We supply toys to a large retail chain, which renews each order after yearly price talks. For its next range we need a caged mini quadcopter that children can fly indoors.

1. Volume is 200,000 aircraft a year. We are a toy moulder with hand assembly. The order is firm for one year only, so open no more than ten new moulds. There is no soldering on the final assembly line.
2. The aircraft fits a box space of 145 x 145 x 50 mm and weighs no more than 60 g ready to fly.
3. It runs on a 3.7 V lithium battery, draws no more than 9.5 W in the hover and flies for 0.11 h (6.6 minutes) on a charge.
4. The battery is charged outside the aircraft. It comes out and goes back by hand, without a tool.
5. It survives a fall of 0.5 m onto its underside on a hard floor. Nothing breaks and the battery stays shut in.
6. The blades are caged above, below and all round. A flat hand, a wall or a piece of furniture cannot touch them.
7. If something blocks a rotor, all the motors stop within half a second.
8. It holds its height by itself, and notices obstacles ahead, behind and on both sides.
9. A parent can change a damaged propeller with a small screwdriver, taking out no more than five screws.
10. It flies from our existing 2.4 GHz handset. A child switches it on with one finger, and status lights can be seen from outside.

**Design reasoning**

## What 60 g and 9.5 W allow

I size the lift at the mass limit: 60 g on four rotors is 15 g, or 0.147 N, each. A 54 mm rotor sweeps 0.00229 m². Its ideal hover power is T^1.5/√(2ρA) = 0.76 W, so 3.0 W for four. Motors, gears and blades together must therefore turn at least 32 % of the 9.5 W into lift.

The flight takes 9.5 W x 0.11 h = 1.05 Wh. A 380 mAh cell holds 1.41 Wh, so a quarter stays in reserve. At 25C it gives 9.5 A, against 8 A with all four motors at their limit.

The hard knocks come from the fall: 60 g from 0.5 m carries 0.29 J into the feet, and the 10 g cell drives down on its door.

## Choices that fix the layout

| Choice | Taken | Alternative | Why it loses |
|---|---|---|---|
| Rotor | 54 mm | 40 mm, faster | Ideal hover power rises by 54/40, to 4.1 W |
| Drive | one spur stage, 29:9 | motor straight on the rotor | For the same rotor torque the motor carries 3.22 x 0.92 = 3.0 times as much. A 7 mm motor then has about nine times the copper loss, whatever its winding |
| Cell | along a diagonal | along an arm | Its corner would lie 29.6 mm from a rotor axis, inside the 30.4 mm air passage. On the diagonal the cell's end stays about 32 mm away |
| Lower cage | four separate guards | one piece with the lower frame | The propeller would be reached only by removing the top, with twelve screws |
| Obstacle receivers | on a board in the middle | at the arm ends | Each would need three more leads through an arm 5.7 mm wide at its waist |

The rotors stand 66.5 mm apart in rings 65.2 mm across, which makes the aircraft 131.7 mm square. A tip clears its ring by 3.4 mm, and the screw pegs inside the ring by about 2.3 mm.

## Getting lift from a 7 mm motor

At 1 A the motor gives 0.55 mN m/A x (1 − 0.15) A = 0.47 mN m. The gears make that 1.39 mN m at the rotor. I estimate that the hover takes 0.9 mN m. At the 2 A limit there is 3.0 mN m for quick changes of speed.

With a thrust coefficient of 0.39, a rotor at 13,700 rpm lifts 0.39 x 1.2 x 228² x 0.054⁴ = 0.21 N, or 21 g. Four lift 84 g, which is 1.4 times the mass limit. That coefficient is an assumption on the high side for steep, wide blades. Holding up 60 g at that speed needs 0.28. This is the first thing to test.

Module 0.3 puts the motor 5.7 mm inboard of its rotor. Cup and bearing tube belong to one moulded guard, so one mould fixes the centre distance. At peak the teeth carry 3.0 mN m / 4.35 mm = 0.69 N. A steel shaft runs in two bronze bushes 6.4 mm apart between centres, and its head takes the thrust.

Two propellers of each hand balance the torque, so the aircraft can hold its heading. Dots mark the clockwise propellers and the struts where they belong.

## A cage that still opens

The upper frame is one piece: deck, four rings and top grilles. Each grille has twelve 0.8 mm spokes and two hoops. Below, each guard has seven bowed ribs, and the strut from the lower frame takes the eighth place. The motor cup ends in a soft foot, so the aircraft stands on its four motors.

To change a propeller, two ring screws and one strut screw come out from below. With the blades turned to either side of the strut, the guard then tips down on its leads. The propeller's own screw is the fourth.

## Seeing, height and switching

Each arm ends in an infrared emitter. Its receiver looks out through a window of the dome, and the deck between them shields the direct light. The receivers' axis lies at 38.0 mm, above scoop floors at 37.4 mm or lower.

A barometer under the flight board holds the height, with a foam pad to keep the rotors' wash off it. The power button is a tongue of the deck itself, with 0.25 mm free before it meets the switch. Slits in the body wall show the status lights. The antenna wire lies along the front arm.

The processor holds each motor to 2 A, and switches off all four if one stays there for 0.3 s.

## Keeping the cell in

The cell sits under the flight board, behind a door with two hooks and two hairpin latches. The hooks' ledges reach 1.0 mm, right through the bay wall. The 1.8 mm plate keeps the hooks upright under the cell's push. I estimate up to 39 N from the cell in the fall and 42 N of hold. A rib in the bay blocks a door that is turned round.

## Pieces and how they are made

| Piece | Count | Material | Process | What it asks of the shape |
|---|---|---|---|---|
| Upper frame | 1 | PA6 | injection moulding | windows close on leaning faces, no slides |
| Lower frame | 1 | PA6 | injection moulding | two slides for the door's windows |
| Lower guard | 4 | PA6 | injection moulding | oval ribs part through their middle |
| Gear cover | 4 | PA6 | injection moulding | walls taper upward, no slides |
| Battery door | 1 | PA6 | injection moulding | hooks and hairpins taper 3° |
| Propeller A, B | 2 + 2 | PP | injection moulding | parting follows the blades |
| Main gear | 4 | PA6 | injection moulding | gate on the stem's end, away from the teeth |
| Pinion | 4 | acetal | injection moulding | gate on an end face |
| Foot | 4 | TPE | injection moulding | parting through the keys |
| Rotor shaft | 4 | stainless steel 304 | cold headed, knurled, ground | stepped end |
| Flight and sensor board | 1 + 1 | FR4 | etched, soldered | sockets for every lead |
| Barometer pad | 1 | foam | die cut | flat disc |

At 200,000 a year moulding suits every plastic piece, and ten moulds make them all. One guard serves all four corners.

Bought parts are the motors, bushes, cell, connectors, emitters, receivers, barometer, switch, antenna and 30 tapping screws. The boards' other chips and the status lights are bought too, but not drawn.

## Leads that are laid, not threaded

Motor and emitter leads arrive with their plugs crimped on. Motor leads run up a slot of the cup, along a channel under the strut and through a wall slot that is open above. Emitter leads lie in grooves below the joint face, where the upper frame cannot pinch them. Motor plugs are rated 2 A, which is the current limit. The battery plug is rated 9 A.

## Order of assembly

1. Press bushes, motor with pinion, and foot into each guard. Set the gear in mesh and press the shaft up into it. Screw the gear cover on from above.
2. Screw the four guards to the lower frame.
3. Lay in the pad, screw down the flight board, and fit the sensor board, emitters and plugs.
4. Screw on the propellers. Set the upper frame on and drive twelve screws from below.
5. Plug in the cell, lay it in and snap the door shut.

## Against the brief

1. **Moulds and line:** met. Ten moulds of the ten allowed, and all soldering is done before the final line.
2. **Size and mass:** size met, 131.7 x 131.7 x 41.5 mm in a space of 145 x 145 x 50 mm. Mass is 57.5 g by estimate: 56.2 g for the pieces drawn and 1.3 g for leads, chips and lights. It leaves out the closer mesh of point 6, which must stay within the remaining 2.5 g; to be weighed with it.
3. **Power and flight time:** the cell's energy covers them. The hover draw is to be tested, with the thrust.
4. **Battery by hand:** no tool is needed. The push that frees the latch, about 8 N by estimate, is to be tested. The door has no tool lock. A market that demands one needs a screw added, which would break this point. That stays open: the buyer has yet to say which markets the aircraft is for.
5. **Fall of 0.5 m:** to be tested. The door's margin, 42 N against 39 N, is thin. A pouch cell must not be thrown out, so before release hooks and barbs have to be widened until the hold exceeds the push by more than both estimates can err. The push must first be estimated again with the closer mesh of point 6, which stiffens the guards and so stops the cell harder; stiffer hairpins will raise the 8 N on the tab.
6. **Cage:** a flat hand, a wall and broad furniture stay clear of the blades while nothing bends; the inner hoop lies about 5 mm above them. How far the 0.8 mm spokes give under a push isn't shown, and has to be worked out with the closer mesh. Missed for a thin corner or a knob. A fingertip passes too: the grille has a 13.7 mm opening over each hub, and the gaps below are wider. I left the gaps to keep the air passage open, but PP blades and the cut-out only soften the blow to a child's finger. Before release, grilles and guards need a closer mesh, worked out so that no child's finger, knob or thin corner reaches a blade; it costs lift and mass, so the thrust test must be flown with it.
7. **Blocked rotor:** not shown yet. The current is cut after 0.3 s, which leaves 0.2 s for the other rotors to run down without a brake. Their run-down must be calculated, then tested; if it takes longer, the cut-out must act sooner or the motors need braking.
8. **Height and obstacles:** all four sides are covered. Sensing range and height hold are to be tested.
9. **Propeller change:** met, four screws against five allowed.
10. **Handset, switch and lights:** to be tested: the button under a child's finger in its 6.1 mm scoop, how well the lights show through the slits, and the radio link.

Open gears would pick up hair or carpet fibre, and the hair may be a child's. Each guard therefore has a cover over gear and pinion, held by two screws. The four covers take the tenth mould and add 1.2 g with their screws. The roof lies 0.28 mm below the blades' lowest point, and the motor's shaft is ordered 4 mm long so that it ends under it. Only the gear's hub comes through, with a gap of 0.45 mm round it. A hair can still enter there or wind round the hub above, so the cover is to be tested with hair and fibre. The model still lacks the closer mesh, and the wider hooks and barbs with their stiffer hairpins.

design.py (build123d, millimetres) builds the pieces and their assembly, and ends with product, the parts list, where each made piece names the folder of its shop programs. Its other words: bodies: what moves as one, the first standing still; joins: how the copies of a body hold; joints: a tree, each at 0 in the pose drawn; couples: gears, screws, belts and cables; followers: pushed along until they touch; cables: drawn only; order: each copy with the way it comes from, and how far; show: about six seconds of the product at work; limbs: a latch, tab or flap that bends as part of its piece; yearly: how many are made in a year; spec: the ratings, loads, sizes and flows of such a product; turn: leaves its place by turning; drives: what moves each axis; balances: it walks, flies, swims or balances. Part 1 of 2:

FILE: design.py
"""Caged mini quadcopter with four geared rotors and infrared obstacle avoidance."""

import math
from functools import cache

from build123d import *


# Layout. The nose points to +y; heights are above the floor.
PITCH = 66.5                      # between neighbouring rotors
DIAGONAL = PITCH / math.sqrt(2)   # from the centre to a rotor
CORNERS = {"front right": 45, "front left": 135, "rear left": 225, "rear right": 315}
BLADE_AT = {"front right": 90, "front left": 76, "rear left": 90, "rear right": 90}
SPLIT = 30.3                      # joint between the upper frame and all that lies below it
WALL = 0.9
DRAFT, SLIGHT_DRAFT = 1.0, 0.55   # degrees
SHUT_OFF = 4                      # degrees, where the halves of a mould shut on each other
LEAD_IN = 0.3
ARM_END = 44.5
ARM_SCREW_AT = 25.5
BAY_TURN = 45                     # the battery lies along a diagonal

# Tapping screws 1.4 x 5 and their bosses
SCREW_D, SCREW_L, HEAD_D, HEAD_H = 1.4, 5, 2.7, 1.15
PILOT_D, CLEAR_D, HEAD_ROOM_D, BOSS_D = 1.1, 1.6, 3.2, 3.0
PILOT_OVER = 0.7                  # a pilot hole runs on past the screw's tip
SPIGOT_H, SPIGOT_PLAY = 0.5, 0.2

# Tapping screws 1.2 x 4 that hold the guards to the rings, and the gear covers to the guards
RING_SCREW_D, RING_SCREW_L, RING_HEAD_D, RING_HEAD_H, RING_PILOT_D, RING_CLEAR_D = 1.2, 4, 2.3, 1.0, 0.95, 1.35

# Rings and top grilles
RING_IN, RING_OUT, RING_TOP, RING_LIP = 30.4, 32.6, 35.8, 35.2
SPOKES, SPOKE_D, HOOP_D = 12, 0.8, 0.9
SPOKE_ARC = [(7.3, 39.3), (20.25, 38.3), (30.8, 34.95)]   # radius and height: inner hoop, middle hoop, ring
PEG_AT, PEG_D, PEG_SHOULDER, PEG_TOP = 30.55, 2.5, 34.4, 35.0
SCREW_PEGS, PIN_PEGS = (-37.5, 37.5), (-105, 105)         # from the outward diagonal
PEG_ANGLES = SCREW_PEGS + PIN_PEGS
PIN_D, PIN_H, PIN_PLAY = 1.1, 2.2, 0.15                   # the pins only locate, and slip out

# Deck
DECK_EDGE, ARM_CROWN, DOME_RISE, DOME_SPREAD, STAR_SPREAD = 35.9, 0.5, 5.1, 17, 100
DECK_STATIONS = (0, 1.5, 3, 5, 7.5, 10, 13, 17, 22, 28, 36, 46)
NOSE_R = 3.0
WINDOW_AT, WINDOW_LEAN, SCOOP_W, SCOOP_END, SCOOP_FLOOR, BUTTON_FLOOR = 7.6, 3, 6.1, 23, 37.4, 37.1
TONGUE_W, TONGUE_FROM, TONGUE_TO, TONGUE_H = 3.8, 12.1, 18.5, 0.7   # its top lies no higher than the side scoops' floors
BUTTON_AT, BUTTON_ROOT, BUTTON_W = 12.5, 18.6, 4.2
BUTTON_SLIT = 0.5
PLUNGER_D, PLUNGER_GAP, BUTTON_T = 1.6, 0.25, 0.66   # the gap outlasts the tolerances down to the switch
RECESS_R, RECESS_SIDE, RECESS_END, RECESS_EDGE, RECESS_SLOPE, RECESS_CORNER = 11.2, 4.3, 24, 35.85, 8, 1.5
VENT_W, VENT_ANGLES = 1.1, (-17, -6, 6, 17)
SLIT_W, SLIT_H = 14.6, 1.4
MARK_D, MARK_H = 1.0, 0.3         # dots on the clockwise propellers and beside their rotors

# Infrared emitters: T-1 lamps of 3 mm with legs at 0.1 inch
EMITTER_Z, EMITTER_AT = 32.7, 40.2
EMITTER_D, EMITTER_L, FLANGE_D, FLANGE_H = 3.0, 5.2, 3.8, 1.0
LEG_PITCH, LEG_L, LEG_T = 2.54, 2.4, 0.5
BARREL_D, BARREL_END, BARREL_EDGE, SADDLE_FROM, EMITTER_PLAY = 4.6, 45.7, 0.4, 41.35, 0.15
JAW_T, JAW_L, JAW_OVER, JAW_GRIP = 0.7, 0.7, 0.8, 0.09   # two sprung jaws pinch each flange until the frames shut it in

# Lower frame
BELLY = 17.5
ROOF = 25.9                       # of the battery bay
ROOF_TOP = ROOF + 0.8
KEEL = [(19.8, BELLY), (21, 22), (23.2, 25), (27, 27.3), (33, 28.7), (40, 29.0), (47, 29.1)]   # distance from the centre and height
HOLD_R = 23                       # the room for the board ends here
STRUT_W, STRUT_EDGE, CHANNEL_W = 2.5, 0.7, 1.0
EYE_BLEND, ROOT_BLEND = (18.4, 6), (26, 7)   # distance from the rotor at which the strut starts to widen, and radius
STRUT_TOP = [(14.9, 22.95), (20.6, 23.5), (24.3, 24.8), (28.1, 27.5), (30.7, 30.2)]   # distance from the rotor and height
STRUT_BOTTOM = [(14.9, 21.1), (20.6, 21.4), (24.3, 22.4), (28.1, 24.3), (30.7, 26.4)]
CHANNEL_TOP = [(16.6, 22.3), (20.6, 22.7), (24.3, 23.9), (28.1, 26.4), (30.7, 29.0)]
LAY_IN_FROM = 29.4                # from here to the wall one side of the strut is open
NIP_D, NIP_GRIP, CHANNEL_NIPS, GROOVE_NIPS = 0.7, 0.05, (20.6, 24.3), ((25.6, 2.5), (32.5, 0.65))   # ribs that pinch the leads
GROOVE, GROOVE_W, GROOVE_DEPTH = [(22, 1.6), (24.4, 2.5), (27, 2.5), (30.2, 0.65), (36, 0.65)], 0.6, 0.7   # along and across an arm
EYE_AT, EYE_D, EYE_TOP, EYE_FLOOR = 13.2, 5.8, 23.1, 21.9
EYE_SPIGOT_END, EYE_SEAT = 18.1, 17.0   # the guard's screw comes from below
ARM_SEAT = 29.0
CELL_L, CELL_W, CELL_H, CELL_PLAY = 30, 20, 8, 0.4
GUIDE_AT = CELL_W / 2 + CELL_PLAY + WALL / 2
GUIDES, GUIDE_BOTTOM = [(1, -11, 2), (-1, -12, -8), (-1, -2.6, 2.6), (-1, 8, 12)], 19.5   # side, from and to
KEY_RIB_AT, KEY_RIB_BOTTOM = -6, 21   # it meets a hairpin if the door is turned round
POST_AT, POST_D, BOARD_PEG_D = 12.1, 3.2, 1.3
STAY_D, STAY_UNDER, STAY_OVER, STAY_PLAY = 1.6, (12.1, 13), (10.6, 12.4), 0.1   # they back the board at the battery's socket

# Battery door
DOOR_T, DOOR_PLAY = 1.8, 0.15     # the plate stays flat under the cell in a fall, so that its hooks stay upright
CATCH_AT, CATCH_W, CATCH_T, BARB, WINDOW_H, WINDOW_PLAY = 5, 3, 1.3, 0.6, 2.4, 0.4
HOOK_AT, HOOK_W, HOOK_T = 3.3, 2.2, 1.5
HOOK_BARB, HOOK_PLAY = 1.0, 0.25  # a hook's ledge reaches through the wall, with room to swing off its sill
CATCH_TAPER, CATCH_MIDDLE = 3, 21.2   # the mould shuts along the sides of hooks and hairpins, which have their widths at this height
RELIEF_AT, RELIEF_L, RELIEF_W, RELIEF_DEPTH = (5, 12.6), 8, 2.9, 0.5   # room for the leads' bend under the battery's plug
DOOR_PIVOT = 17.6                 # the edge that the door swings on while its hooks are in
HOOK_SILL, LATCH_SILL, LATCH_TOP, LATCH_GAP = 23.2, 19.4, 25, 1.8
TAB_NOTCH_W, TAB_T = 6.2, 1.0     # no slide reaches behind the strut, so the latch's tab stands in for the middle of its window's sill
BAY_WALL_R = RING_IN + 1.05        # the bay's wall inside, from a rotor's axis

# Lower guard
GUARD_BOTTOM, GUARD_FULL, GUARD_REACH, GUARD_SLIM, RING_SEAT = 28.9, 112, 138, 31.4, 29.4
RIB_ANGLES = range(-135, 136, 45)
RIB_CURVE = [(4, 19.9), (13, 20.4), (20, 21.3), (25, 23.1), (28.4, 25.8), (30.7, 29.7)]   # radius and height
RIB_SECTIONS = [(1.25, 2.0), (1.1, 1.7), (0.95, 1.5), (0.9, 1.7), (0.9, 1.8), (0.9, 1.5)]   # width and depth at even steps
PLATE_TOP, PLATE_T, PLATE_R = 21.0, 1.3, 5.5
EAR_AT, EAR_D, EAR_H, EAR_ANGLES = 6.9, 3.6, 4.3, (-90, 90)
CUP_D, CUP_BOTTOM, CUP_GRIP_L, CUP_LIP_D = 8.95, 0.8, 3, 6.0
CUP_MOUTH_D = 7.22                # half a degree of draft below the seat
CRUSH_D, CRUSH_GRIP, CRUSH_ANGLES = 0.7, 0.12, (0, 110, 250)   # ribs that grip the motor from end to end
KEY_SLOT_W, KEY_SLOT_TOP, WIRE_SLOT_W, WIRE_SLOT_TOP = 1.4, 7.3, 1.5, 14
EYE_BOSS_D, EYE_BOSS_BOTTOM, EYE_WEB_W = 4.8, 15.5, 1.8
FOOT_WALL, FOOT_GRIP, FOOT_KEY_Z = 1.1, 0.35, (2.4, 3.6)
TUBE_D, TUBE_BOTTOM = 4.3, 13.0

# Gear cover: it stands on the guard's plate and ends below the blades
COVER_TOP, COVER_T, COVER_WALL, COVER_PINION_D = 24.7, 0.5, 0.7, 6.2
COVER_HOLE_D = 5.2                # the gear's hub widens downward, and lift raises it by the end float
COVER_PAD_D, COVER_PAD_H = 2.8, 1.2   # under the screws' heads

# Drive: coreless motor 7 x 16, spur gears of module 0.3
MOTOR_D, MOTOR_L, MOTOR_TOP, MOTOR_SHAFT_D, MOTOR_SHAFT_L, MOTOR_GRIP = 7, 16, 20.0, 0.8, 4, 0.08
MOTOR_BOTTOM = MOTOR_TOP - MOTOR_L
RATED_AMPS, PEAK_AMPS = 1, 2      # the peak is the controller's current limit
MOTOR_FLAT = 0.28                 # from the shaft's axis to the flat that drives the pinion
MODULE, PINION_TEETH, GEAR_TEETH, SHIFT, PRESSURE_ANGLE = 0.3, 9, 29, 0.3, 20
PINION_TOOTH, GEAR_TOOTH = (0.85, 1.25, 0.025), (0.9, 1.2, 0.055)   # addendum and dedendum in modules, and thinning: 0.08 of backlash, 0.1 under the tips
CENTRES = MODULE * (PINION_TEETH + GEAR_TEETH) / 2
RATIO = GEAR_TEETH / PINION_TEETH
GEAR_Z, GEAR_W, PINION_Z, PINION_W, PINION_GRIP = 21.6, 1.6, 20.9, 3.0, 0.02
BUSH_D, BUSH_L, BUSH_PROUD, BUSH_GRIP = 2.5, 2, 0.2, 0.06
SHAFT_D, SHAFT_PLAY, SHAFT_HEAD_D, SHAFT_HEAD_H, SHAFT_TOP, END_FLOAT = 1.5, 0.04, 2.2, 0.6, 25.4, 0.25
KNURL_D, KNURL_BLANK_D, SHAFT_STEP, STEP_H = 1.36, 1.28, 21.8, 0.2   # over the crests, and before rolling; the crests pass the bushes
SHAFT_SEAT = TUBE_BOTTOM - BUSH_PROUD - END_FLOAT
STEM_D, STEM_FLAT, STEM_TOP, STEM_PLAY = 2.8, 1.2, 29.5, 0.1
GATE_ROOM_W, GATE_ROOM_H = 1.2, 0.8   # a groove in the propeller's seat clears the gate's vestige on the stem's end, either way round

# Propeller
BLADES, HUB_D, HUB_BOTTOM, HUB_TOP, HUB_SEAT, HUB_RECESS_D = 3, 4.3, 26.2, 33.6, 31.1, 2.9
BLADE_T, BLADE_EDGE = 0.85, 0.68
BLADE_ROWS = [   # radius, leading edge (across, height), trailing edge (across, height), camber
    (1.2, (1.2, 32.4), (-2.6, 24.4), 0.3),
    (4.5, (2.9, 32.9), (-5.2, 24.4), 0.7),
    (9.0, (4.2, 33.1), (-6.8, 25.3), 0.9),
    (15.0, (4.3, 32.9), (-6.0, 26.9), 0.7),
    (21.0, (4.0, 32.4), (-4.7, 28.6), 0.45),
    (24.5, (3.5, 32.0), (-3.6, 29.7), 0.3),
    (26.3, (2.6, 31.6), (-2.4, 30.3), 0.15),
    (27.0, (1.1, 31.3), (-0.9, 30.9), 0.03),
]
BLADE_ROOT, BLADE_CORNER = (1.5, -0.9), (9.3, -6.8)   # the trailing edge is straight between these

# Boards and their plugs
BOARD_Z, BOARD_T, BOARD_TIP, BOARD_CLEAR_R = 28.3, 0.8, 22, 32.6
BOARD_TOP = BOARD_Z + BOARD_T
SOCKET_L, SOCKET_W, SOCKET_H, SOCKET_PITCH, SOCKET_HOLE_D, PLUG_GRIP_H = 4.25, 3.2, 4.2, 1.25, 0.5, 1.0   # Molex PicoBlade 53047 and 51021
PLUG_TIGHT = 0.04
MOTOR_SOCKET_AT, EMITTER_SOCKET_AT = (13.5, 2.6), 19.3
POWER_L, POWER_W, POWER_H, POWER_PLUG_H, POWER_GRIP_H = 6, 3.2, 6, 7, 2   # the 9 A battery plug of small drones, BT2.0 type
POWER_PITCH, POWER_PIN_D, POWER_PIN_L, POWER_HOLE_D = 2.0, 1.0, 2, 1.2
POWER_AT, POWER_PLAY = (7.8, 13.2), 0.25
HEADER_PITCH, HEADER_PIN, HEADER_HOLE_D, STACK_SOCKET_H, HEADER_BASE_H = 1.27, 0.4, 0.65, 4.4, 2.0
SENSOR_Z, SENSOR_SIZE, SENSOR_CORNER = BOARD_TOP + STACK_SOCKET_H + HEADER_BASE_H, 14.2, 2.5
RECEIVER_AT, RECEIVER_W, RECEIVER_T, RECEIVER_H = 4.2, 5, 2.2, 3
SWITCH_L, SWITCH_W, SWITCH_H, STEM_H, SWITCH_TRAVEL = 3.0, 2.5, 1.2, 0.4, 0.15
BARO_AT, BARO_L, BARO_W, BARO_H = (0, -13), 2.5, 2.0, 0.95
PAD_D, PAD_T, PAD_POCKET = 5, 1.0, 0.6
ANTENNA_D, ANTENNA_AT, ANTENNA_Z, ANTENNA_HOLE_D = 0.6, (4.6, 15), 30.65, 0.7
ANTENNA_WAY, ANTENNA_CLIP_AT = [(3.3, 19), (2.9, 23.2), (2.2, 25.5), (1.75, 27), (0, 30), (0, 38.9)], 37.6

# Leads: AWG 28, 30 and 24 with thin insulation
MOTOR_LEAD_D, EMITTER_LEAD_D, BATTERY_LEAD_D, BEND_R, EMITTER_BEND_R, POWER_BEND_R = 0.6, 0.5, 0.9, 1.9, 1.6, 2.8
PLUG_TOP = BOARD_TOP + SOCKET_H + PLUG_GRIP_H
ROUND_BOSS = {   # a motor's upper and lower lead beside the guard's screw: places and headings about the rotor's axis
    -1: [((-10.7, 0.5, 9.6), (-0.2, 0.25, 1)), ((-11.8, 2.5, 14.9), (-0.35, 0.35, 1)), ((-14.6, 2.5, 18.2), (-1, -0.4, 0.4)), ((-17.6, 0.3, 20.6), (-0.7, -0.3, 0.9))],
    1: [((-11.2, 0, 9.6), (-0.3, 0.3, 1)), ((-12.4, 2.5, 14.5), (-0.4, 0.35, 1)), ((-15.0, 2.3, 17.6), (-1, -0.45, 0.45)), ((-18.1, 0.2, 20.1), (-0.7, -0.25, 0.8))],
}
OVER_BOARD = {   # the front right motor's inner and outer lead: places and headings, and how far the last bend is turned
    -1: ([((8.9, 9.7, 31.4), (-0.35, -0.8, 0.25)), ((8.2, 4.5, 33.3), (0, -0.8, 0.4))], 0),
    1: ([((9.1, 9.6, 30.6), (-0.3, -0.8, 0.4)), ((9.0, 3.2, 32.7), (0.2, -0.8, 0.5))], 20),
}
MOTOR_LEAD_COLOURS = (("blue", "red"), ("black", "white"))

UP = (Align.CENTER, Align.CENTER, Align.MIN)
DOWN = (Align.CENTER, Align.CENTER, Align.MAX)


def lean(height, angle=DRAFT):
    """How far a drafted wall moves over that height."""
    return height * math.tan(math.radians(angle))


def polar(radius, angle):
    return radius * math.cos(math.radians(angle)), radius * math.sin(math.radians(angle))


def turned(*outline):
    """A solid of revolution about z, through corners (radius, height)."""
    with BuildPart() as part:
        with BuildSketch(Plane.XZ) as section:
            Polygon(*outline, align=None)
        revolve(section.sketch, Axis.Z)
    return part.part


def post(d, root, tip, draft=DRAFT):
    """A round boss or core pin, d across at the height root, that tapers to the height tip."""
    return turned((0, root), (d / 2, root), (d / 2 - lean(abs(tip - root), draft), tip), (0, tip))


def bore(d, mouth, floor, lead=LEAD_IN):
    """A straight hole from the height mouth to the height floor, with a lead-in."""
    way = math.copysign(lead, floor - mouth)
    return turned((0, mouth), (d / 2 + lead / 2, mouth), (d / 2, mouth + way), (d / 2, floor), (0, floor))


def pin(d, root, tip, lead=LEAD_IN):
    """A straight pin from the height root to the height tip, with a lead-in."""
    way = math.copysign(lead, tip - root)
    return turned((0, root), (d / 2, root), (d / 2, tip - way), (d / 2 - lead / 2, tip), (0, tip))


def rotors(start=CORNERS["front right"]):
    """The four rotor axes, each with its x pointing outward."""
    return PolarLocations(DIAGONAL, 4, start)


# ---------------------------------------------------------------- upper frame

def deck_height(x, y):
    """A dome that runs out into four crowned arms."""
    ridge = ARM_CROWN + DOME_RISE / (1 + (x * x + y * y) / DOME_SPREAD ** 2) ** 2
    return DECK_EDGE + ridge * math.exp(-(x * y / STAR_SPREAD) ** 2)


@cache
def under_deck(depth):
    """All that lies between the joint and the deck's surface, lowered by depth."""
    stations = sorted({side * s for s in DECK_STATIONS for side in (-1, 1)})
    surface = Face.make_surface_from_array_of_points([[(x, y, deck_height(x, y) - depth) for x in stations] for y in stations])
    with BuildPart() as part:
        add(Solid.extrude(surface, (0, 0, -15)))
        split(bisect_by=Plane.XY.offset(SPLIT))
    return part.part


def scoop(floor, wall=0.0, slope=0.0):
    """The trough along +x that leads to a window of the dome; with wall, the material round it."""
    with BuildPart() as part:
        with BuildSketch(Plane((0, 0, floor - wall - lean(TONGUE_TO, slope)), x_dir=(0, 1, 0), z_dir=(1, 0, lean(1, slope)))) as section:
            Rectangle(SCOOP_W + 2 * wall, 8, align=(Align.CENTER, Align.MIN))
            fillet(section.vertices().group_by(Axis.Y)[0], 0.6 + wall)
        extrude(section.sketch, SCOOP_END + wall)
        split(bisect_by=Plane((WINDOW_AT, 0, SCOOP_FLOOR), z_dir=(1, 0, lean(1, WINDOW_LEAN))))
    return part.part


def scoops(wall=0.0):
    """The front scoop's floor falls toward its window, so that the tongue on it stays below the receiver's view."""
    slope = math.degrees(math.atan(TONGUE_H / (TONGUE_TO - TONGUE_FROM)))
    return [Rot(Z=a) * scoop(BUTTON_FLOOR if a == 270 else SCOOP_FLOOR, wall, slope if a == 90 else 0) for a in range(0, 360, 90)]


def recess(wall=0.0):
    """The sunk panel between the +x and +y arms; with wall, the material round it, slotted for the vents."""
    side, floor = RECESS_SIDE - wall, RECESS_EDGE - wall
    with BuildPart() as part:
        with BuildSketch(Plane.XY.offset(floor - 1)) as plan:
            with Locations((side, side)):
                Rectangle(RECESS_END, RECESS_END, align=Align.MIN)
            Circle(RECESS_R - wall, mode=Mode.SUBTRACT)
            fillet(plan.vertices().sort_by_distance((0, 0, 0))[:2], RECESS_CORNER + wall)
            if wall:
                for angle in VENT_ANGLES:
                    Rectangle(2 * (RECESS_R + 0.3), VENT_W, rotation=45 + angle, mode=Mode.SUBTRACT)
        extrude(plan.sketch, 8)
        with Locations((PITCH / 2, PITCH / 2)):
            add(turned((0, SPLIT), (RING_IN + 15, SPLIT), (RING_IN + 15, floor + lean(15, RECESS_SLOPE)), (RING_IN - 2, floor - lean(2, RECESS_SLOPE)), (RING_IN - 2, 50), (0, 50)), mode=Mode.SUBTRACT)
    return part.part


def recesses(wall=0.0):
    return [Rot(Z=a) * recess(wall) for a in (180, 270)]


@cache
def deck_room(wall):
    """The hollow under the deck."""
    with BuildPart() as part:
        add(under_deck(wall))
        Box(2 * SADDLE_FROM, 2 * SADDLE_FROM, 100, mode=Mode.INTERSECT)
        with rotors():
            add(post(2 * (RING_IN + wall + lean(15)), SPLIT + 14, SPLIT - 1), mode=Mode.SUBTRACT)
        for material in scoops(wall * 0.9) + recesses(wall * 0.95):
            add(material, mode=Mode.SUBTRACT)
    return part.part


@cache
def ring():
    """A guard ring, with stock on its inside."""
    with BuildPart() as part:
        with BuildSketch(Plane.XZ) as section:
            with BuildLine():
                Polyline((RING_IN + 0.5, RING_TOP), (RING_IN - 1, RING_TOP), (RING_IN - 1, SPLIT), (RING_OUT, SPLIT))
                flank = TangentArc((RING_OUT, SPLIT), (RING_IN + 1.25, RING_TOP - 0.6), tangent=(-lean(1), 1))
                TangentArc(flank @ 1, (RING_IN + 0.5, RING_TOP), tangent=flank % 1)
            make_face()
        revolve(section.sketch, Axis.Z)
    return part.part


def throat():
    """The air passage through a ring, with its rounded lip."""
    with BuildPart() as part:
        with BuildSketch(Plane.XZ) as section:
            with BuildLine():
                lip = TangentArc((RING_IN, RING_LIP), (RING_IN + 0.2, RING_LIP + 0.5), tangent=(0, 1))
                Polyline(lip @ 1, (RING_IN + 2, RING_LIP + 2.2), (0, RING_LIP + 2.2), (0, SPLIT - 1), (RING_IN + lean(6), SPLIT - 1), lip @ 0)
            make_face()
        revolve(section.sketch, Axis.Z)
    return part.part


@cache
def grille():
    """Twelve arched spokes and two hoops."""
    with BuildPart() as spoke:
        with BuildLine(Plane.XZ) as path:
            ThreePointArc(*SPOKE_ARC)
        arc = path.line.edge()
        with BuildSketch(Plane(arc @ 0, x_dir=(0, 1, 0), z_dir=arc % 0)) as section:
            add(Rot(Z=-90) * Circle(SPOKE_D / 2, mode=Mode.PRIVATE))
        sweep(section.sketch, arc)
    with BuildPart() as part:
        for radius, height in SPOKE_ARC[:2]:
            with BuildSketch(Plane.XZ) as section:
                with Locations(Location((radius, height), 90)):
                    Circle(HOOP_D / 2)
            add(revolve(section.sketch, Axis.Z, mode=Mode.PRIVATE), rotation=(0, 0, 180 / SPOKES))
        with PolarLocations(0, SPOKES):
            add(spoke.part)
    return part.part


def arm_noses():
    """The deck's square plan, rounded over at each arm's end."""
    with BuildPart() as part:
        for plane in (Plane.XZ, Plane.YZ):
            with BuildSketch(plane) as section:
                with BuildLine():
                    nose = TangentArc((ARM_END - lean(2), SPLIT + 2), (ARM_END - NOSE_R, DECK_EDGE + 0.5), tangent=(-lean(1), 1))
                    Polyline(nose @ 1, (ARM_END - NOSE_R - 10, DECK_EDGE + 7), (0, DECK_EDGE + 7), (0, SPLIT), (ARM_END, SPLIT), nose @ 0)
                make_face()
                mirror(about=Plane.YZ)
            extrude(section.sketch, PITCH, both=True, mode=Mode.ADD if plane == Plane.XZ else Mode.INTERSECT)
    return part.part


def along_arm(d, start, end):
    """A cylinder on the axis of the +x emitter."""
    return Pos(start, 0, EMITTER_Z) * Rot(Y=90) * Solid.make_cylinder(d / 2, end - start)


def barrel(d, start):
    """The +x emitter's barrel, with a rounded mouth."""
    with BuildPart() as part:
        add(along_arm(d, start, BARREL_END))
        fillet(part.edges().group_by(Axis.X)[-1], BARREL_EDGE)
    return part.part


def under_barrel(width, start, end):
    """A block from the +x emitter's axis, where it is that wide, down into the joint face."""
    # Its sides lean with the step in the moulds' parting
    bottom = SPLIT - 0.5
    foot = width / 2 + lean(EMITTER_Z - bottom, SHUT_OFF)
    with BuildPart() as part:
        with BuildSketch(Plane.YZ.offset(start)) as section:
            Polygon((-foot, bottom), (foot, bottom), (width / 2, EMITTER_Z), (-width / 2, EMITTER_Z), align=None)
        extrude(section.sketch, end - start)
    return part.part


def pegs(angles):
    return [Rot(Z=a) * Pos(PEG_AT, 0) for a in angles]


@cache
def make_upper_frame():
    with BuildPart() as skin:
        add(under_deck(0))
        add(arm_noses(), mode=Mode.INTERSECT)
        with rotors():
            add(ring())
        with rotors():
            add(throat(), mode=Mode.SUBTRACT)
        add(scoops() + recesses(), mode=Mode.SUBTRACT)

    with BuildPart() as part:
        add(skin.part)
        add(deck_room(WALL), mode=Mode.SUBTRACT)

        # Raised tongue in the front scoop
        with BuildSketch(Plane.YZ) as tongue:
            Polygon((TONGUE_FROM, SCOOP_FLOOR - TONGUE_H - 0.3), (TONGUE_TO, SCOOP_FLOOR - 0.3), (TONGUE_TO, SCOOP_FLOOR - 0.05), (TONGUE_FROM + 0.2, SCOOP_FLOOR), align=None)
        extrude(tongue.sketch, TONGUE_W / 2, both=True)

        # Power button: a tongue with a finger dimple, and a plunger that reaches the switch
        with BuildSketch(Plane.XY.offset(BUTTON_FLOOR + 1)) as slit:
            with Locations((0, -BUTTON_ROOT)):
                Rectangle(BUTTON_W + 2 * BUTTON_SLIT, BUTTON_ROOT - BUTTON_AT + BUTTON_W / 2 + BUTTON_SLIT, align=(Align.CENTER, Align.MIN))
            fillet(slit.vertices().group_by(Axis.Y)[-1], 1.5)
            with Locations((0, -BUTTON_ROOT)):
                SlotCenterToCenter(2 * (BUTTON_ROOT - BUTTON_AT), BUTTON_W, rotation=90, mode=Mode.SUBTRACT)
        extrude(slit.sketch, -2.5, mode=Mode.SUBTRACT)
        with Locations((0, -BUTTON_ROOT, BUTTON_FLOOR - BUTTON_T)):
            Box(BUTTON_W + BUTTON_SLIT, BUTTON_ROOT - BUTTON_AT - PLUNGER_D, 1, align=(Align.CENTER, Align.MIN, Align.MAX), mode=Mode.SUBTRACT)
        with Locations((0, -BUTTON_AT)):
            add(post(PLUNGER_D + 0.2, BUTTON_FLOOR - 0.4, BOARD_TOP + SWITCH_H + STEM_H + PLUNGER_GAP))
            add(turned((0, BUTTON_FLOOR - 0.15), (1.1, BUTTON_FLOOR - 0.15), (1.5, BUTTON_FLOOR + 0.05), (0, BUTTON_FLOOR + 0.05)), mode=Mode.SUBTRACT)

        # Upper halves of the emitter barrels
        with PolarLocations(0, 4):
            add(barrel(BARREL_D + 0.3, SADDLE_FROM + 0.5))
        with PolarLocations(0, 4):
            add(under_barrel(BARREL_D + 0.2, SADDLE_FROM - 0.5, BARREL_END + 1), mode=Mode.SUBTRACT)
            add(along_arm(EMITTER_D + EMITTER_PLAY, SADDLE_FROM - 0.5, BARREL_END + 1), mode=Mode.SUBTRACT)

        # Screw bosses, whose ends locate in the lower frame
        with PolarLocations(ARM_SCREW_AT, 4):
            add(post(BOSS_D + 0.2, DECK_EDGE + 0.2, SPLIT - SPIGOT_H))
            add(bore(PILOT_D, SPLIT - SPIGOT_H, ARM_SEAT + SCREW_L + PILOT_OVER), mode=Mode.SUBTRACT)

        # A stay that takes the push of the battery's plug off the flight board
        with Locations(Rot(Z=BAY_TURN) * Pos(*STAY_OVER)):
            add(post(STAY_D, DECK_EDGE + 0.8, BOARD_TOP + STAY_PLAY))

        # Slits for the status lights
        with rotors():
            with Locations((-RING_IN + 0.5, 0, SPLIT)):
                Box(5, SLIT_W, 2 * SLIT_H, mode=Mode.SUBTRACT)

        # Pegs that take the lower guards' screws and pins, and the grilles
        with rotors(), Locations(*pegs(PEG_ANGLES)):
            add(turned((0, SPLIT), (PEG_D / 2, SPLIT), (PEG_D / 2 + lean(4, SLIGHT_DRAFT), PEG_SHOULDER), (PEG_D / 2 - 0.6, PEG_TOP), (0, PEG_TOP)))
        with rotors(), Locations(*pegs(SCREW_PEGS)):
            add(bore(RING_PILOT_D, SPLIT, RING_SEAT + RING_SCREW_L + PILOT_OVER), mode=Mode.SUBTRACT)
        with rotors(), Locations(*pegs(PIN_PEGS)):
            add(bore(PIN_D + PIN_PLAY, SPLIT, SPLIT + PIN_H + 0.4), mode=Mode.SUBTRACT)
        with rotors():
            add(grille())
    return part.part


# ---------------------------------------------------------------- lower frame and door, with x along the battery

def keel():
    """The belly's outer shape before the rings cut into it."""
    with BuildPart() as part:
        with BuildSketch(Plane.XZ) as section:
            with BuildLine():
                flare = Spline(*KEEL)
                Polyline(flare @ 1, (KEEL[-1][0], SPLIT), (0, SPLIT), (0, BELLY), flare @ 0)
            make_face()
        revolve(section.sketch, Axis.Z)
    return part.part


def ring_cone(wall=0.0):
    """A rotor's air passage below the joint: it widens downward."""
    return turned((0, SPLIT + 5), (RING_IN + wall - lean(5), SPLIT + 5), (RING_IN + wall + lean(SPLIT), 0), (0, 0))


@cache
def bay_plan():
    """The battery bay's mouth."""
    with BuildSketch() as plan:
        Circle(KEEL[0][0] - WALL)
        with rotors(0):
            Circle(BAY_WALL_R, mode=Mode.SUBTRACT)
        fillet(plan.vertices(), 1)
    return plan.sketch


@cache
def bay():
    """The room for the battery, open below."""
    with BuildPart() as part:
        with BuildSketch(Plane.XY.offset(BELLY)) as plan:
            add(bay_plan())
        extrude(plan.sketch, ROOF - BELLY, taper=SLIGHT_DRAFT)
    return part.part


@cache
def hold():
    """The room for the flight board, open above; it reaches down into the flare under each arm."""
    with BuildPart() as part:
        add(turned((0, SPLIT), (0, ROOF_TOP), (KEEL[0][0] - 0.1, ROOF_TOP), (KEEL[0][0], 23.9), (KEEL[0][0] + 1.1, 23.9), (HOLD_R - lean(5), 26.1), (HOLD_R, SPLIT)))
        with rotors(0):
            add(ring_cone(WALL), mode=Mode.SUBTRACT)
    return part.part


def strut_band(upper, lower, plan):
    """What lies between two curves of the strut and inside a plan, about a rotor's axis and on its inboard side."""
    with BuildPart() as part:
        with BuildSketch(Plane.XZ) as section:
            with BuildLine():
                top, bottom = (Spline(*[(-r, z) for r, z in points]) for points in (upper, lower))
                Line(top @ 0, bottom @ 0)
                Line(top @ 1, bottom @ 1)
            make_face()
        extrude(section.sketch, EYE_D, both=True)
        extrude(plan, 2 * SPLIT, dir=(0, 0, 1), mode=Mode.INTERSECT)
    return part.part


def half_plan(half):
    """The +y half of the strut's plan, which widens into its eye and into the body's wall."""
    (eye_from, eye_r), (root_from, root_r) = EYE_BLEND, ROOT_BLEND
    with BuildSketch() as plan:
        with BuildLine():
            eye = JernArc((-eye_from, half), (1, 0), eye_r, 45)
            root = JernArc((-root_from, half), (-1, 0), root_r, -45)
            Line(eye @ 0, root @ 0)
            Polyline(eye @ 1, ((eye @ 1).X, 0), ((root @ 1).X, 0), root @ 1)
        make_face()
    return plan.sketch


@cache
def strut():
    """A strut with its wire channel, and the eye that carries a lower guard. At the wall its +y side is open, so that the leads are laid in, not threaded."""
    with BuildSketch() as plan:
        add(half_plan(STRUT_W / 2))
        mirror(about=Plane.XZ)
    with BuildSketch() as channel:
        add(half_plan(CHANNEL_W / 2))
        Rectangle(2 * RING_OUT, CHANNEL_W)
        with Locations(*[(-r, 0) for r in CHANNEL_NIPS]), GridLocations(0, MOTOR_LEAD_D - NIP_GRIP + NIP_D, 1, 2):
            Circle(NIP_D / 2, mode=Mode.SUBTRACT)
    with BuildPart() as part:
        add(strut_band(STRUT_TOP, STRUT_BOTTOM, plan.sketch))
        top = part.faces().filter_by(GeomType.EXTRUSION).sort_by(Axis.Z)[-1]
        fillet([edge for edge in top.edges() if edge.bounding_box().size.X > STRUT_EDGE], STRUT_EDGE)
        with Locations((-EYE_AT, 0)):
            add(turned((0, PLATE_TOP), (EYE_D / 2, PLATE_TOP), (EYE_D / 2, EYE_TOP - 0.3), (EYE_D / 2 - 0.3, EYE_TOP), (0, EYE_TOP)))
            add(pin(BOSS_D, PLATE_TOP, EYE_SPIGOT_END))
            add([post(HEAD_ROOM_D, EYE_TOP, EYE_FLOOR), bore(PILOT_D, EYE_SPIGOT_END, EYE_FLOOR)], mode=Mode.SUBTRACT)
        add(strut_band(CHANNEL_TOP, [(r, z - 4) for r, z in CHANNEL_TOP], channel.sketch), mode=Mode.SUBTRACT)
        with Locations((-LAY_IN_FROM, CHANNEL_W / 2, BELLY)):
            Box(4, 4, SPLIT, align=(Align.MAX, Align.MIN, Align.MIN), mode=Mode.SUBTRACT)
    return part.part


def wire_notch():
    """The slot, open above, by which the motor leads pass the wall beside a strut's root."""
    return Solid.make_box(2, CHANNEL_W, 5, Plane((-RING_IN - 1.7, CHANNEL_W / 2, ROOF_TOP + 0.05)))


def at_rotors(shape):
    """A copy at each rotor, mirrored at the clockwise ones."""
    return [place * (shape.mirror(Plane.XZ) if k % 2 else shape) for k, place in enumerate(rotors(0))]


@cache
def lead_grooves():
    # Each emitter lead lies below the joint face, where the upper frame cannot pinch it
    with BuildSketch(Plane.XY.offset(SPLIT)) as plan:
        with BuildLine():
            FilletPolyline(*GROOVE, radius=2)
            offset(amount=GROOVE_W / 2)
        make_face()
        with Locations(*GROOVE_NIPS), GridLocations(0, EMITTER_LEAD_D - NIP_GRIP + NIP_D, 1, 2):
            Circle(NIP_D / 2, mode=Mode.SUBTRACT)
        mirror(about=Plane.XZ)
    with BuildPart() as part:
        extrude(plan.sketch, GROOVE_DEPTH, dir=(0, 0, -1))
    return [Rot(Z=BAY_TURN + a) * part.part for a in range(0, 360, 90)]


def jaws(gap, top):
    """Two fingers on the joint face, with lead-ins, that grip what lies along x between them."""
    with BuildPart() as part:
        with BuildSketch(Plane.YZ) as section:
            inner, outer = gap / 2, gap / 2 + JAW_T
            Polygon((inner, SPLIT), (outer, SPLIT), (outer, top), (inner + JAW_GRIP, top), (inner, top - LEAD_IN), align=None)
            mirror(about=Plane.YZ)
        extrude(section.sketch, JAW_L / 2, both=True)
    return part.part


def wall_window(at, width, sill, height=WINDOW_H):
    """An opening through the bay's +y wall."""
    return Solid.make_box(width, 5, height, Plane((at - width / 2, DIAGONAL - BAY_WALL_R - 0.5, sill)))


def hook_windows():
    return [wall_window(side * HOOK_AT, HOOK_W + 2 * WINDOW_PLAY, HOOK_SILL) for side in (-1, 1)]


def latch_windows():
    """The two ends of the latch's long window, where its barbs catch; drawn in the +y wall."""
    width = CATCH_AT + CATCH_W / 2 + WINDOW_PLAY - TAB_NOTCH_W / 2
    return [wall_window(side * (TAB_NOTCH_W + width) / 2, width, LATCH_SILL) for side in (-1, 1)]


@cache
def make_lower_frame():
    with BuildPart() as part:
        add(keel())
        Box(2 * ARM_END, 2 * ARM_END, 100, rotation=(0, 0, BAY_TURN), mode=Mode.INTERSECT)
        with rotors(0):
            add(ring_cone(), mode=Mode.SUBTRACT)
        with BuildSketch() as guard_room:
            with rotors(0):
                add(sector(GUARD_SLIM + 0.15, GUARD_REACH + 0.4))
                add(sector(RING_OUT + 0.15, GUARD_FULL + 0.4))
        extrude(guard_room.sketch, SPLIT, mode=Mode.SUBTRACT)
        add([bay(), hold()], mode=Mode.SUBTRACT)
        add(at_rotors(strut()))
        add(at_rotors(wire_notch()) + lead_grooves(), mode=Mode.SUBTRACT)
        with PolarLocations(DIAGONAL - EYE_AT - (EYE_D + HEAD_ROOM_D - 0.6) / 4, 2, 90):
            add(post(MARK_D - 0.2, EYE_TOP, EYE_TOP + MARK_H))
        add(hook_windows(), mode=Mode.SUBTRACT)
        add([*latch_windows(), wall_window(0, TAB_NOTCH_W, BELLY, LATCH_SILL + WINDOW_H - BELLY)], rotation=(0, 0, 180), mode=Mode.SUBTRACT)

        # Battery guides, and the rib that keys the door
        with BuildSketch(Plane.XY.offset(ROOF)) as guides:
            for side, start, end in GUIDES:
                with Locations(((start + end) / 2, side * GUIDE_AT)):
                    Rectangle(end - start, WALL)
        extrude(guides.sketch, GUIDE_BOTTOM - ROOF, taper=SLIGHT_DRAFT)
        with BuildSketch(Plane.XY.offset(ROOF)) as key:
            with Locations((KEY_RIB_AT, GUIDE_AT)):
                Rectangle(WALL, DIAGONAL - BAY_WALL_R - CELL_W / 2, align=(Align.CENTER, Align.MIN))
        extrude(key.sketch, KEY_RIB_BOTTOM - ROOF, taper=SLIGHT_DRAFT)

        # The battery's socket stands down through the roof, behind a rib that keeps the cell off it; a notch in the wall lets finger and thumb pinch its plug
        with BuildSketch(Plane.XY.offset(ROOF)) as shield:
            with Locations((POWER_AT[0], GUIDE_AT)):
                Rectangle(POWER_L, WALL)
        extrude(shield.sketch, BOARD_Z - POWER_H - ROOF, taper=SLIGHT_DRAFT)
        with BuildSketch(Plane.XY.offset(ROOF - 0.1)) as opening:
            with Locations(POWER_AT):
                RectangleRounded(POWER_L + 2 * POWER_PLAY, POWER_W + 2 * POWER_PLAY, 2 * POWER_PLAY)
        extrude(opening.sketch, 2, mode=Mode.SUBTRACT)
        add(wall_window(POWER_AT[0] + POWER_PLAY, POWER_L, BELLY, BOARD_Z - POWER_H - BELLY), mode=Mode.SUBTRACT)
        with Locations(STAY_UNDER):
            add(post(STAY_D, ROOF_TOP, BOARD_Z))

        # Posts and pegs for the flight board, and the pocket for the barometer's pad
        with PolarLocations(POST_AT, 2, 90):
            add([post(POST_D, ROOF_TOP, BOARD_Z), post(POST_D, ROOF, BOARD_TOP - SCREW_L - PILOT_OVER - 0.7)])
            add(bore(PILOT_D, BOARD_Z, BOARD_TOP - SCREW_L - PILOT_OVER), mode=Mode.SUBTRACT)
        with PolarLocations(POST_AT, 2):
            add([post(POST_D - 0.8, ROOF_TOP, BOARD_Z), pin(BOARD_PEG_D, BOARD_Z, BOARD_TOP + 0.3)])
        with Locations(Rot(Z=-BAY_TURN) * Pos(*BARO_AT)):
            add(post(PAD_D + 2 * WALL, ROOF_TOP, ROOF_TOP + PAD_POCKET))
            add(bore(PAD_D + 0.2, ROOF_TOP + PAD_POCKET, ROOF_TOP), mode=Mode.SUBTRACT)

        # Seats for the arm screws
        with PolarLocations(ARM_SCREW_AT, 4, BAY_TURN):
            add([post(HEAD_ROOM_D + 0.2, 22, ARM_SEAT), bore(BOSS_D + SPIGOT_PLAY, SPLIT, SPLIT - SPIGOT_H)], mode=Mode.SUBTRACT)
            Cylinder(CLEAR_D / 2, 2 * SPLIT, mode=Mode.SUBTRACT)

        # Lower halves of the emitter barrels; behind each flange a stop stands between the emitter's legs
        with BuildPart(mode=Mode.PRIVATE) as saddle:
            add(under_barrel(BARREL_D, SADDLE_FROM, ARM_END))
            add(barrel(BARREL_D - 0.1, ARM_END - 1))
            split(bisect_by=Plane.XY.offset(EMITTER_Z), keep=Keep.BOTTOM)
            add(along_arm(EMITTER_D + EMITTER_PLAY, SADDLE_FROM - 1, BARREL_END + 1), mode=Mode.SUBTRACT)
        with PolarLocations(0, 4, BAY_TURN):
            add(saddle.part)
        with PolarLocations(EMITTER_AT - EMITTER_PLAY, 4, BAY_TURN), Locations((0, 0, SPLIT)):
            Box(WALL, LEG_PITCH - LEG_T - EMITTER_PLAY, EMITTER_Z + LEG_T - SPLIT, align=(Align.MAX, Align.CENTER, Align.MIN))

        # Jaws that keep the emitters and the antenna in place while the upper frame is off
        with PolarLocations(EMITTER_AT + JAW_L / 4, 4, BAY_TURN):
            add(jaws(FLANGE_D - JAW_GRIP, EMITTER_Z + JAW_OVER))
        with PolarLocations(ANTENNA_CLIP_AT, 1, 90 - BAY_TURN):
            add(jaws(ANTENNA_D - NIP_GRIP, ANTENNA_Z + JAW_OVER))
    return part.part


def along_wall(side, at, width, *outline, taper=0):
    """A strip that follows the bay's wall on the +y (1) or -y (-1) side; the outline is (way out through the wall, height). With taper, it narrows upward."""
    radius = BAY_WALL_R + DOOR_PLAY
    middle, half = (math.degrees(length / radius) for length in (at, width / 2))
    with BuildPart() as part:
        with BuildSketch(Plane.XZ.rotated((0, 0, -2 * half))) as section:
            Polygon(*[(radius - out, z) for out, z in outline], align=None)
        revolve(section.sketch, Axis.Z, 4 * half)
        for way in (-1, 1):
            split(bisect_by=Plane((0, 0, CATCH_MIDDLE), z_dir=(*polar(1, way * (half - 90)), -lean(1, taper))))
    return Pos(Y=side * DIAGONAL) * Rot(Z=middle - 90 * side) * part.part


def hook_notches():
    """The notches that free the hooks' ledges from the mould."""
    low, high = BELLY - DOOR_T - 1, HOOK_SILL + HOOK_PLAY + 0.2
    return [along_wall(1, at, HOOK_W, (0, low), (3, low), (3 - lean(high - low, SHUT_OFF), high), (0, high), taper=CATCH_TAPER) for at in (-HOOK_AT, HOOK_AT)]


def make_battery_door():
    outside, gap_in = BELLY - DOOR_T, -CATCH_T - LATCH_GAP
    with BuildPart() as part:
        side, bevel = RING_IN + lean(SPLIT - BELLY), 0.4
        add(turned((0, BELLY), (KEEL[0][0], BELLY), (KEEL[0][0] - bevel, outside), (0, outside)))
        with rotors(0):
            add(turned((0, BELLY), (side, BELLY), (side + bevel, outside), (0, outside)), mode=Mode.SUBTRACT)

        # A hollow under the battery's plug
        with BuildSketch(Plane.XY.offset(BELLY)) as relief:
            with Locations(RELIEF_AT):
                RectangleRounded(RELIEF_L, RELIEF_W, 0.5)
        extrude(relief.sketch, -RELIEF_DEPTH, mode=Mode.SUBTRACT)

        # Two hooks, which go in first
        add(hook_notches(), mode=Mode.SUBTRACT)
        root, ledge, reach = BELLY - RELIEF_DEPTH, HOOK_SILL + HOOK_PLAY, DOOR_PLAY + HOOK_BARB
        for at in (-HOOK_AT, HOOK_AT):
            add(along_wall(1, at, HOOK_W, (-HOOK_T - lean(ledge - root), root), (0, root), (0, ledge), (reach, ledge), (reach, ledge + 0.5), (-0.1, ledge + 1.7), (-HOOK_T, ledge + 1.7), taper=CATCH_TAPER))

        # Two hairpin springs with square barbs; about 8 N on the tab between their ends frees both
        span, ledge, reach, crown = 2 * CATCH_AT + CATCH_W, LATCH_SILL + DOOR_PLAY, DOOR_PLAY + BARB, LATCH_TOP - CATCH_T
        add(along_wall(-1, 0, span + 2, (gap_in, outside), (4, outside), (4, BELLY), (gap_in, BELLY)), mode=Mode.SUBTRACT)
        add(along_wall(-1, 0, span, (-CATCH_T, outside), (0, outside), (0, BELLY), (-CATCH_T, BELLY)))
        add(along_wall(-1, 0, TAB_NOTCH_W - WINDOW_PLAY, (0, outside), (TAB_T - bevel, outside), (TAB_T, BELLY), (TAB_T, LATCH_SILL), (0, LATCH_SILL)))
        for at in (-CATCH_AT, CATCH_AT):
            add(along_wall(-1, at, CATCH_W, (-CATCH_T, BELLY), (0, BELLY), (0, ledge), (reach, ledge), (reach, ledge + 0.5), (0, ledge + 1.9),
                           (-0.1, LATCH_TOP - 2.2), (-1, LATCH_TOP), (gap_in - 0.4, LATCH_TOP), (gap_in - CATCH_T + 0.1, LATCH_TOP - 0.7), (gap_in - CATCH_T - 0.1, BELLY),
                           (gap_in, BELLY), (gap_in + 0.1, crown - 0.3), (gap_in + 0.4, crown), (-CATCH_T - 0.6, crown), (-CATCH_T - 0.1, crown - 1), taper=CATCH_TAPER))

        # Lips that centre the door in the bay's corners
        with BuildSketch(Plane.XY.offset(BELLY)) as lips:
            Circle(KEEL[0][0] - WALL - DOOR_PLAY)
            Circle(KEEL[0][0] - 2 * WALL, mode=Mode.SUBTRACT)
            with BuildSketch(mode=Mode.INTERSECT):
                with PolarLocations(KEEL[0][0] - WALL, 4, BAY_TURN):
                    Rectangle(4, 4)
        extrude(lips.sketch, 1.2)
    return part.part


# ---------------------------------------------------------------- lower guard, about its rotor's axis with x outward

def sector(radius, half_angle):
    with BuildSketch() as sketch:
        with BuildLine():
            arc = CenterArc((0, 0), radius, -half_angle, 2 * half_angle)
            Polyline(arc @ 1, (0, 0), arc @ 0)
        make_face()
    return sketch.sketch


def guard_rib():
    """A bowed spoke of oval section, strongest where a knock on the foot bends it most."""
    with BuildPart() as part:
        with BuildLine(Plane.XZ) as path:
            Spline(*RIB_CURVE)
        curve = path.line.edge()
        for k, (width, depth) in enumerate(RIB_SECTIONS):
            along = k / (len(RIB_SECTIONS) - 1)
            with BuildSketch(Plane(curve @ along, x_dir=(0, 1, 0), z_dir=curve % along)):
                Ellipse(depth / 2, width / 2, rotation=90)
        sweep(path=curve, multisection=True)
    return part.part

@cache
def make_lower_guard():
    plate_bottom, grip_end = PLATE_TOP - PLATE_T, MOTOR_TOP - CUP_GRIP_L
    with BuildPart() as part:
        # Lower band of the ring; it is slimmer where it lies beside an arm
        with BuildSketch(Plane.XZ.rotated((0, 0, -GUARD_FULL))) as band:
            with BuildLine():
                flank = TangentArc((RING_OUT, SPLIT), (RING_OUT - 0.6, GUARD_BOTTOM), tangent=(-lean(1, 5), -1))
                Polyline(flank @ 1, (RING_IN, GUARD_BOTTOM), (RING_IN, SPLIT), flank @ 0)
            make_face()
        revolve(band.sketch, Axis.Z, 2 * GUARD_FULL)
        with BuildSketch(Plane.XY.offset(GUARD_BOTTOM)) as ends:
            add(sector(GUARD_SLIM, GUARD_REACH))
            add(sector(RING_OUT, GUARD_FULL), mode=Mode.SUBTRACT)
            Circle(RING_IN, mode=Mode.SUBTRACT)
        extrude(ends.sketch, SPLIT - GUARD_BOTTOM)
        with Locations(*pegs(PEG_ANGLES)), Locations((0, 0, RING_SEAT)):
            Box(5, PEG_D + 1.6, 2, align=DOWN, mode=Mode.SUBTRACT)
        with Locations(*pegs(PIN_PEGS)):
            add([pin(PEG_D, SPLIT, GUARD_BOTTOM), pin(PIN_D, SPLIT, SPLIT + PIN_H)])
        with Locations(*pegs(SCREW_PEGS)):
            add(post(PEG_D + 0.1, SPLIT, RING_SEAT))
            Cylinder(RING_CLEAR_D / 2, 3 * SPLIT, mode=Mode.SUBTRACT)

        # Gear plate, with ears for the cover's screws
        ears = [polar(EAR_AT, a) for a in EAR_ANGLES]
        with BuildSketch(Plane.XY.offset(plate_bottom)) as plate:
            with BuildSketch() as inboard:
                with Locations((-CENTRES, 0)):
                    Circle(CUP_D / 2 + 0.2)
                with Locations((-EYE_AT, 0)):
                    Circle(EYE_D / 2)
                make_hull()
            Circle(PLATE_R)
            with Locations(*ears):
                Circle(EAR_D / 2 + 0.1)
        extrude(plate.sketch, PLATE_T)
        with Locations(*ears):
            add(post(EAR_D, plate_bottom, PLATE_TOP - EAR_H))

        # Motor cup, bearing tube and screw boss
        with Locations((-CENTRES, 0)):
            add(post(CUP_D, plate_bottom, CUP_BOTTOM, SLIGHT_DRAFT))
        add(post(TUBE_D, plate_bottom, TUBE_BOTTOM))
        with Locations((-EYE_AT, 0)):
            add(post(EYE_BOSS_D, plate_bottom, EYE_BOSS_BOTTOM))
        with BuildSketch(Plane.XY.offset(plate_bottom)) as web:
            with Locations((-EYE_AT, 0)):
                Rectangle(EYE_AT - CENTRES, EYE_WEB_W, align=(Align.MIN, Align.CENTER))
        extrude(web.sketch, EYE_BOSS_BOTTOM - plate_bottom, taper=DRAFT)
        with Locations(*[Rot(Z=a) for a in RIB_ANGLES]):
            add(guard_rib())

        # Seats. The cup's bore and its ribs only narrow upward, so that the core draws straight down
        with Locations((-CENTRES, 0)):
            seat, mouth = (MOTOR_D - MOTOR_GRIP) / 2, CUP_MOUTH_D / 2
            add(turned((0, CUP_BOTTOM), (mouth + LEAD_IN / 2, CUP_BOTTOM), (mouth, CUP_BOTTOM + LEAD_IN), (seat, grip_end), (seat, MOTOR_TOP), (CUP_LIP_D / 2, MOTOR_TOP), (CUP_LIP_D / 2 + 0.1, PLATE_TOP), (0, PLATE_TOP)), mode=Mode.SUBTRACT)
            with Locations(*[polar((MOTOR_D - CRUSH_GRIP + CRUSH_D) / 2, a) for a in CRUSH_ANGLES]):
                add(pin(CRUSH_D, MOTOR_TOP, MOTOR_BOTTOM + 0.1, 0.5))
        for angle, width, top in [(a, KEY_SLOT_W, KEY_SLOT_TOP) for a in range(45, 360, 90)] + [(180, WIRE_SLOT_W, WIRE_SLOT_TOP)]:
            with BuildSketch(Plane((-CENTRES, 0, 0), x_dir=(*polar(1, angle + 90), 0), z_dir=(*polar(1, angle), 0))) as slot:
                Polygon((-width / 2 - lean(top, SLIGHT_DRAFT), 0), (width / 2 + lean(top, SLIGHT_DRAFT), 0), (width / 2, top), (-width / 2, top), align=None)
            extrude(slot.sketch, CUP_D / 2 + 0.2, mode=Mode.SUBTRACT)
        add([bore(BUSH_D - BUSH_GRIP, PLATE_TOP, PLATE_TOP + BUSH_PROUD - BUSH_L), bore(BUSH_D - BUSH_GRIP, TUBE_BOTTOM, TUBE_BOTTOM - BUSH_PROUD + BUSH_L, 0.1), post(SHAFT_D + 0.45, TUBE_BOTTOM, PLATE_TOP, SLIGHT_DRAFT)], mode=Mode.SUBTRACT)
        with Locations((-EYE_AT, 0)):
            add([bore(BOSS_D + SPIGOT_PLAY, PLATE_TOP, EYE_SPIGOT_END - 0.1), post(HEAD_ROOM_D, EYE_BOSS_BOTTOM, EYE_SEAT)], mode=Mode.SUBTRACT)
            Cylinder(CLEAR_D / 2, 2 * SPLIT, mode=Mode.SUBTRACT)
        with Locations(*ears):
            add(bore(RING_PILOT_D, PLATE_TOP, PLATE_TOP + COVER_PAD_H - RING_SCREW_L - PILOT_OVER), mode=Mode.SUBTRACT)
    return part.part


def make_gear_cover():
    """It shuts in gear and pinion, so that no hair is drawn into their teeth; only the gear's hub comes through."""
    roof, ears = COVER_TOP - COVER_T, [polar(EAR_AT, a) for a in EAR_ANGLES]
    with BuildPart() as part:
        add(post(2 * PLATE_R, PLATE_TOP, COVER_TOP))
        with Locations((-CENTRES, 0)):
            add(post(COVER_PINION_D + 2 * COVER_WALL, PLATE_TOP, COVER_TOP))
        with BuildSketch(Plane.XY.offset(PLATE_TOP)) as pads:
            SlotCenterToCenter(2 * EAR_AT, COVER_PAD_D, rotation=90)
        extrude(pads.sketch, COVER_PAD_H, taper=DRAFT)
        add(post(2 * (PLATE_R - COVER_WALL), PLATE_TOP, roof), mode=Mode.SUBTRACT)
        with Locations((-CENTRES, 0)):
            add(post(COVER_PINION_D, PLATE_TOP, roof), mode=Mode.SUBTRACT)
        Cylinder(COVER_HOLE_D / 2, 2 * SPLIT, mode=Mode.SUBTRACT)

        with Locations(*ears):
            Cylinder(RING_CLEAR_D / 2, 2 * SPLIT, mode=Mode.SUBTRACT)
    return part.part


def make_foot():
    """A soft plug under the motor, notched for its leads; four keys show in the cup's slots."""
    radius = (CUP_MOUTH_D + FOOT_GRIP) / 2
    with BuildPart() as part:
        with BuildSketch(Plane.XZ) as section:
            Polygon((0, 0), (radius, 0), (radius, MOTOR_BOTTOM - LEAD_IN), (radius - LEAD_IN, MOTOR_BOTTOM), (radius - FOOT_WALL, MOTOR_BOTTOM), (radius - FOOT_WALL - 0.1, FOOT_WALL), (0, FOOT_WALL), align=None)
            fillet(section.vertices().group_by(Axis.Y)[0].sort_by(Axis.X)[-1], 0.7)
        revolve(section.sketch, Axis.Z)
        with PolarLocations(radius, 4, 45), Locations((0, 0, FOOT_KEY_Z[0])):
            Box(1.1, KEY_SLOT_W, FOOT_KEY_Z[1] - FOOT_KEY_Z[0], align=UP)
        with Locations((-radius, 0, FOOT_WALL + 0.2)):
            Box(3, WIRE_SLOT_W + 0.2, MOTOR_BOTTOM, align=UP, mode=Mode.SUBTRACT)
    return part.part


# ---------------------------------------------------------------- drive

def gear_outline(teeth, shift, addendum, dedendum, thinning):
    """Involute teeth, with one tooth on +x."""
    pitch_r, pressure = MODULE * teeth / 2, math.radians(PRESSURE_ANGLE)
    base_r, tip_r, root_r = pitch_r * math.cos(pressure), pitch_r + MODULE * (addendum + shift), pitch_r - MODULE * (dedendum - shift)
    thickness = MODULE * (math.pi / 2 + 2 * shift * math.tan(pressure)) - thinning

    def half_angle(r):
        roll = math.acos(min(1, base_r / r))
        return math.degrees(thickness / 2 / pitch_r + math.tan(pressure) - pressure - math.tan(roll) + roll)

    radii = (root_r, (max(root_r, base_r) + tip_r) / 2, tip_r)
    with BuildSketch() as outline:
        with BuildLine():
            for k in range(teeth):
                at, step = 360 * k / teeth, 360 / teeth
                rising = ThreePointArc(*[polar(r, at - half_angle(r)) for r in radii])
                falling = ThreePointArc(*[polar(r, at + half_angle(r)) for r in radii[::-1]])
                Line(rising @ 1, falling @ 0)
                Line(falling @ 1, polar(root_r, at + step - half_angle(root_r)))
        make_face()
    return outline.sketch


def stem_section(play=0.0):
    """The gear's stem, whose two flats drive the propeller."""
    with BuildSketch() as section:
        Circle((STEM_D + play) / 2)
        with PolarLocations(STEM_FLAT + play / 2, 2, 90):
            Rectangle(STEM_D, STEM_D, align=(Align.MIN, Align.CENTER), mode=Mode.SUBTRACT)
    return section.sketch


def make_main_gear():
    boss, web = PLATE_TOP + BUSH_PROUD + 0.05, GEAR_Z + GEAR_W
    with BuildPart() as part:
        with BuildSketch(Plane.XY.offset(GEAR_Z)) as teeth:
            add(gear_outline(GEAR_TEETH, -SHIFT, *GEAR_TOOTH))
        extrude(teeth.sketch, GEAR_W)
        add(turned((0, boss), (BUSH_D / 2, boss), (BUSH_D / 2 + 0.2, GEAR_Z), (HUB_D / 2 + 0.9, web), (HUB_D / 2, web + 1), (HUB_D / 2 - 0.1, HUB_BOTTOM), (0, HUB_BOTTOM)))
        with BuildSketch(Plane.XY.offset(HUB_BOTTOM)) as stem:
            add(stem_section())
        extrude(stem.sketch, STEM_TOP - HUB_BOTTOM)
        chamfer(part.faces().sort_by(Axis.Z)[-1].edges(), LEAD_IN / 2)

        # The knurl bites into the bore; the shaft's shoulder stops in the cone below it, which sets the end float
        shank, seat = (SHAFT_D - SHAFT_PLAY) / 2, KNURL_BLANK_D / 2
        add(turned((0, boss), (shank + 0.1, boss), (shank, SHAFT_STEP), (seat, SHAFT_STEP + STEP_H), (seat, SHAFT_TOP + 0.1), (0, SHAFT_TOP + 0.1)), mode=Mode.SUBTRACT)
        add(bore(PILOT_D, STEM_TOP, SHAFT_TOP), mode=Mode.SUBTRACT)
    return part.part


def beyond_flat(flat, bottom):
    """What a flat on the -x side takes off a motor's shaft, from that height up."""
    return Solid.make_box(1, 2, MOTOR_SHAFT_L + 1, Plane((-flat - 1, -1, bottom)))


def make_pinion():
    with BuildPart() as part:
        with BuildSketch(Plane.XY.offset(PINION_Z)) as teeth:
            add(gear_outline(PINION_TEETH, SHIFT, *PINION_TOOTH))
        extrude(teeth.sketch, PINION_W)
        add(bore(MOTOR_SHAFT_D - PINION_GRIP, PINION_Z, PINION_Z + PINION_W) - beyond_flat(MOTOR_FLAT, PINION_Z + LEAD_IN), mode=Mode.SUBTRACT)
    return part.part


def shaft_profile(tip_d=KNURL_D):
    """Half the rotor shaft's outline, (radius, height)."""
    shank, head, tip, bottom = (SHAFT_D - SHAFT_PLAY) / 2, SHAFT_HEAD_D / 2, tip_d / 2, SHAFT_SEAT - SHAFT_HEAD_H
    step_end = SHAFT_STEP + STEP_H * (shank - tip) / (shank - KNURL_BLANK_D / 2)
    return [(0, bottom), (head - 0.2, bottom), (head, bottom + 0.2), (head, SHAFT_SEAT), (shank, SHAFT_SEAT), (shank, SHAFT_STEP), (tip, step_end),
            (tip, SHAFT_TOP - LEAD_IN), (KNURL_BLANK_D / 2 - 0.12, SHAFT_TOP), (0, SHAFT_TOP)]


def make_rotor_shaft():
    # A headed pin whose head carries the thrust. Its thinner end is knurled for the gear, and is drawn over the crests
    with BuildPart() as part:
        with BuildSketch(Plane.XZ) as section:
            Polygon(*shaft_profile(), align=None)
        revolve(section.sketch, Axis.Z)
    return part.part
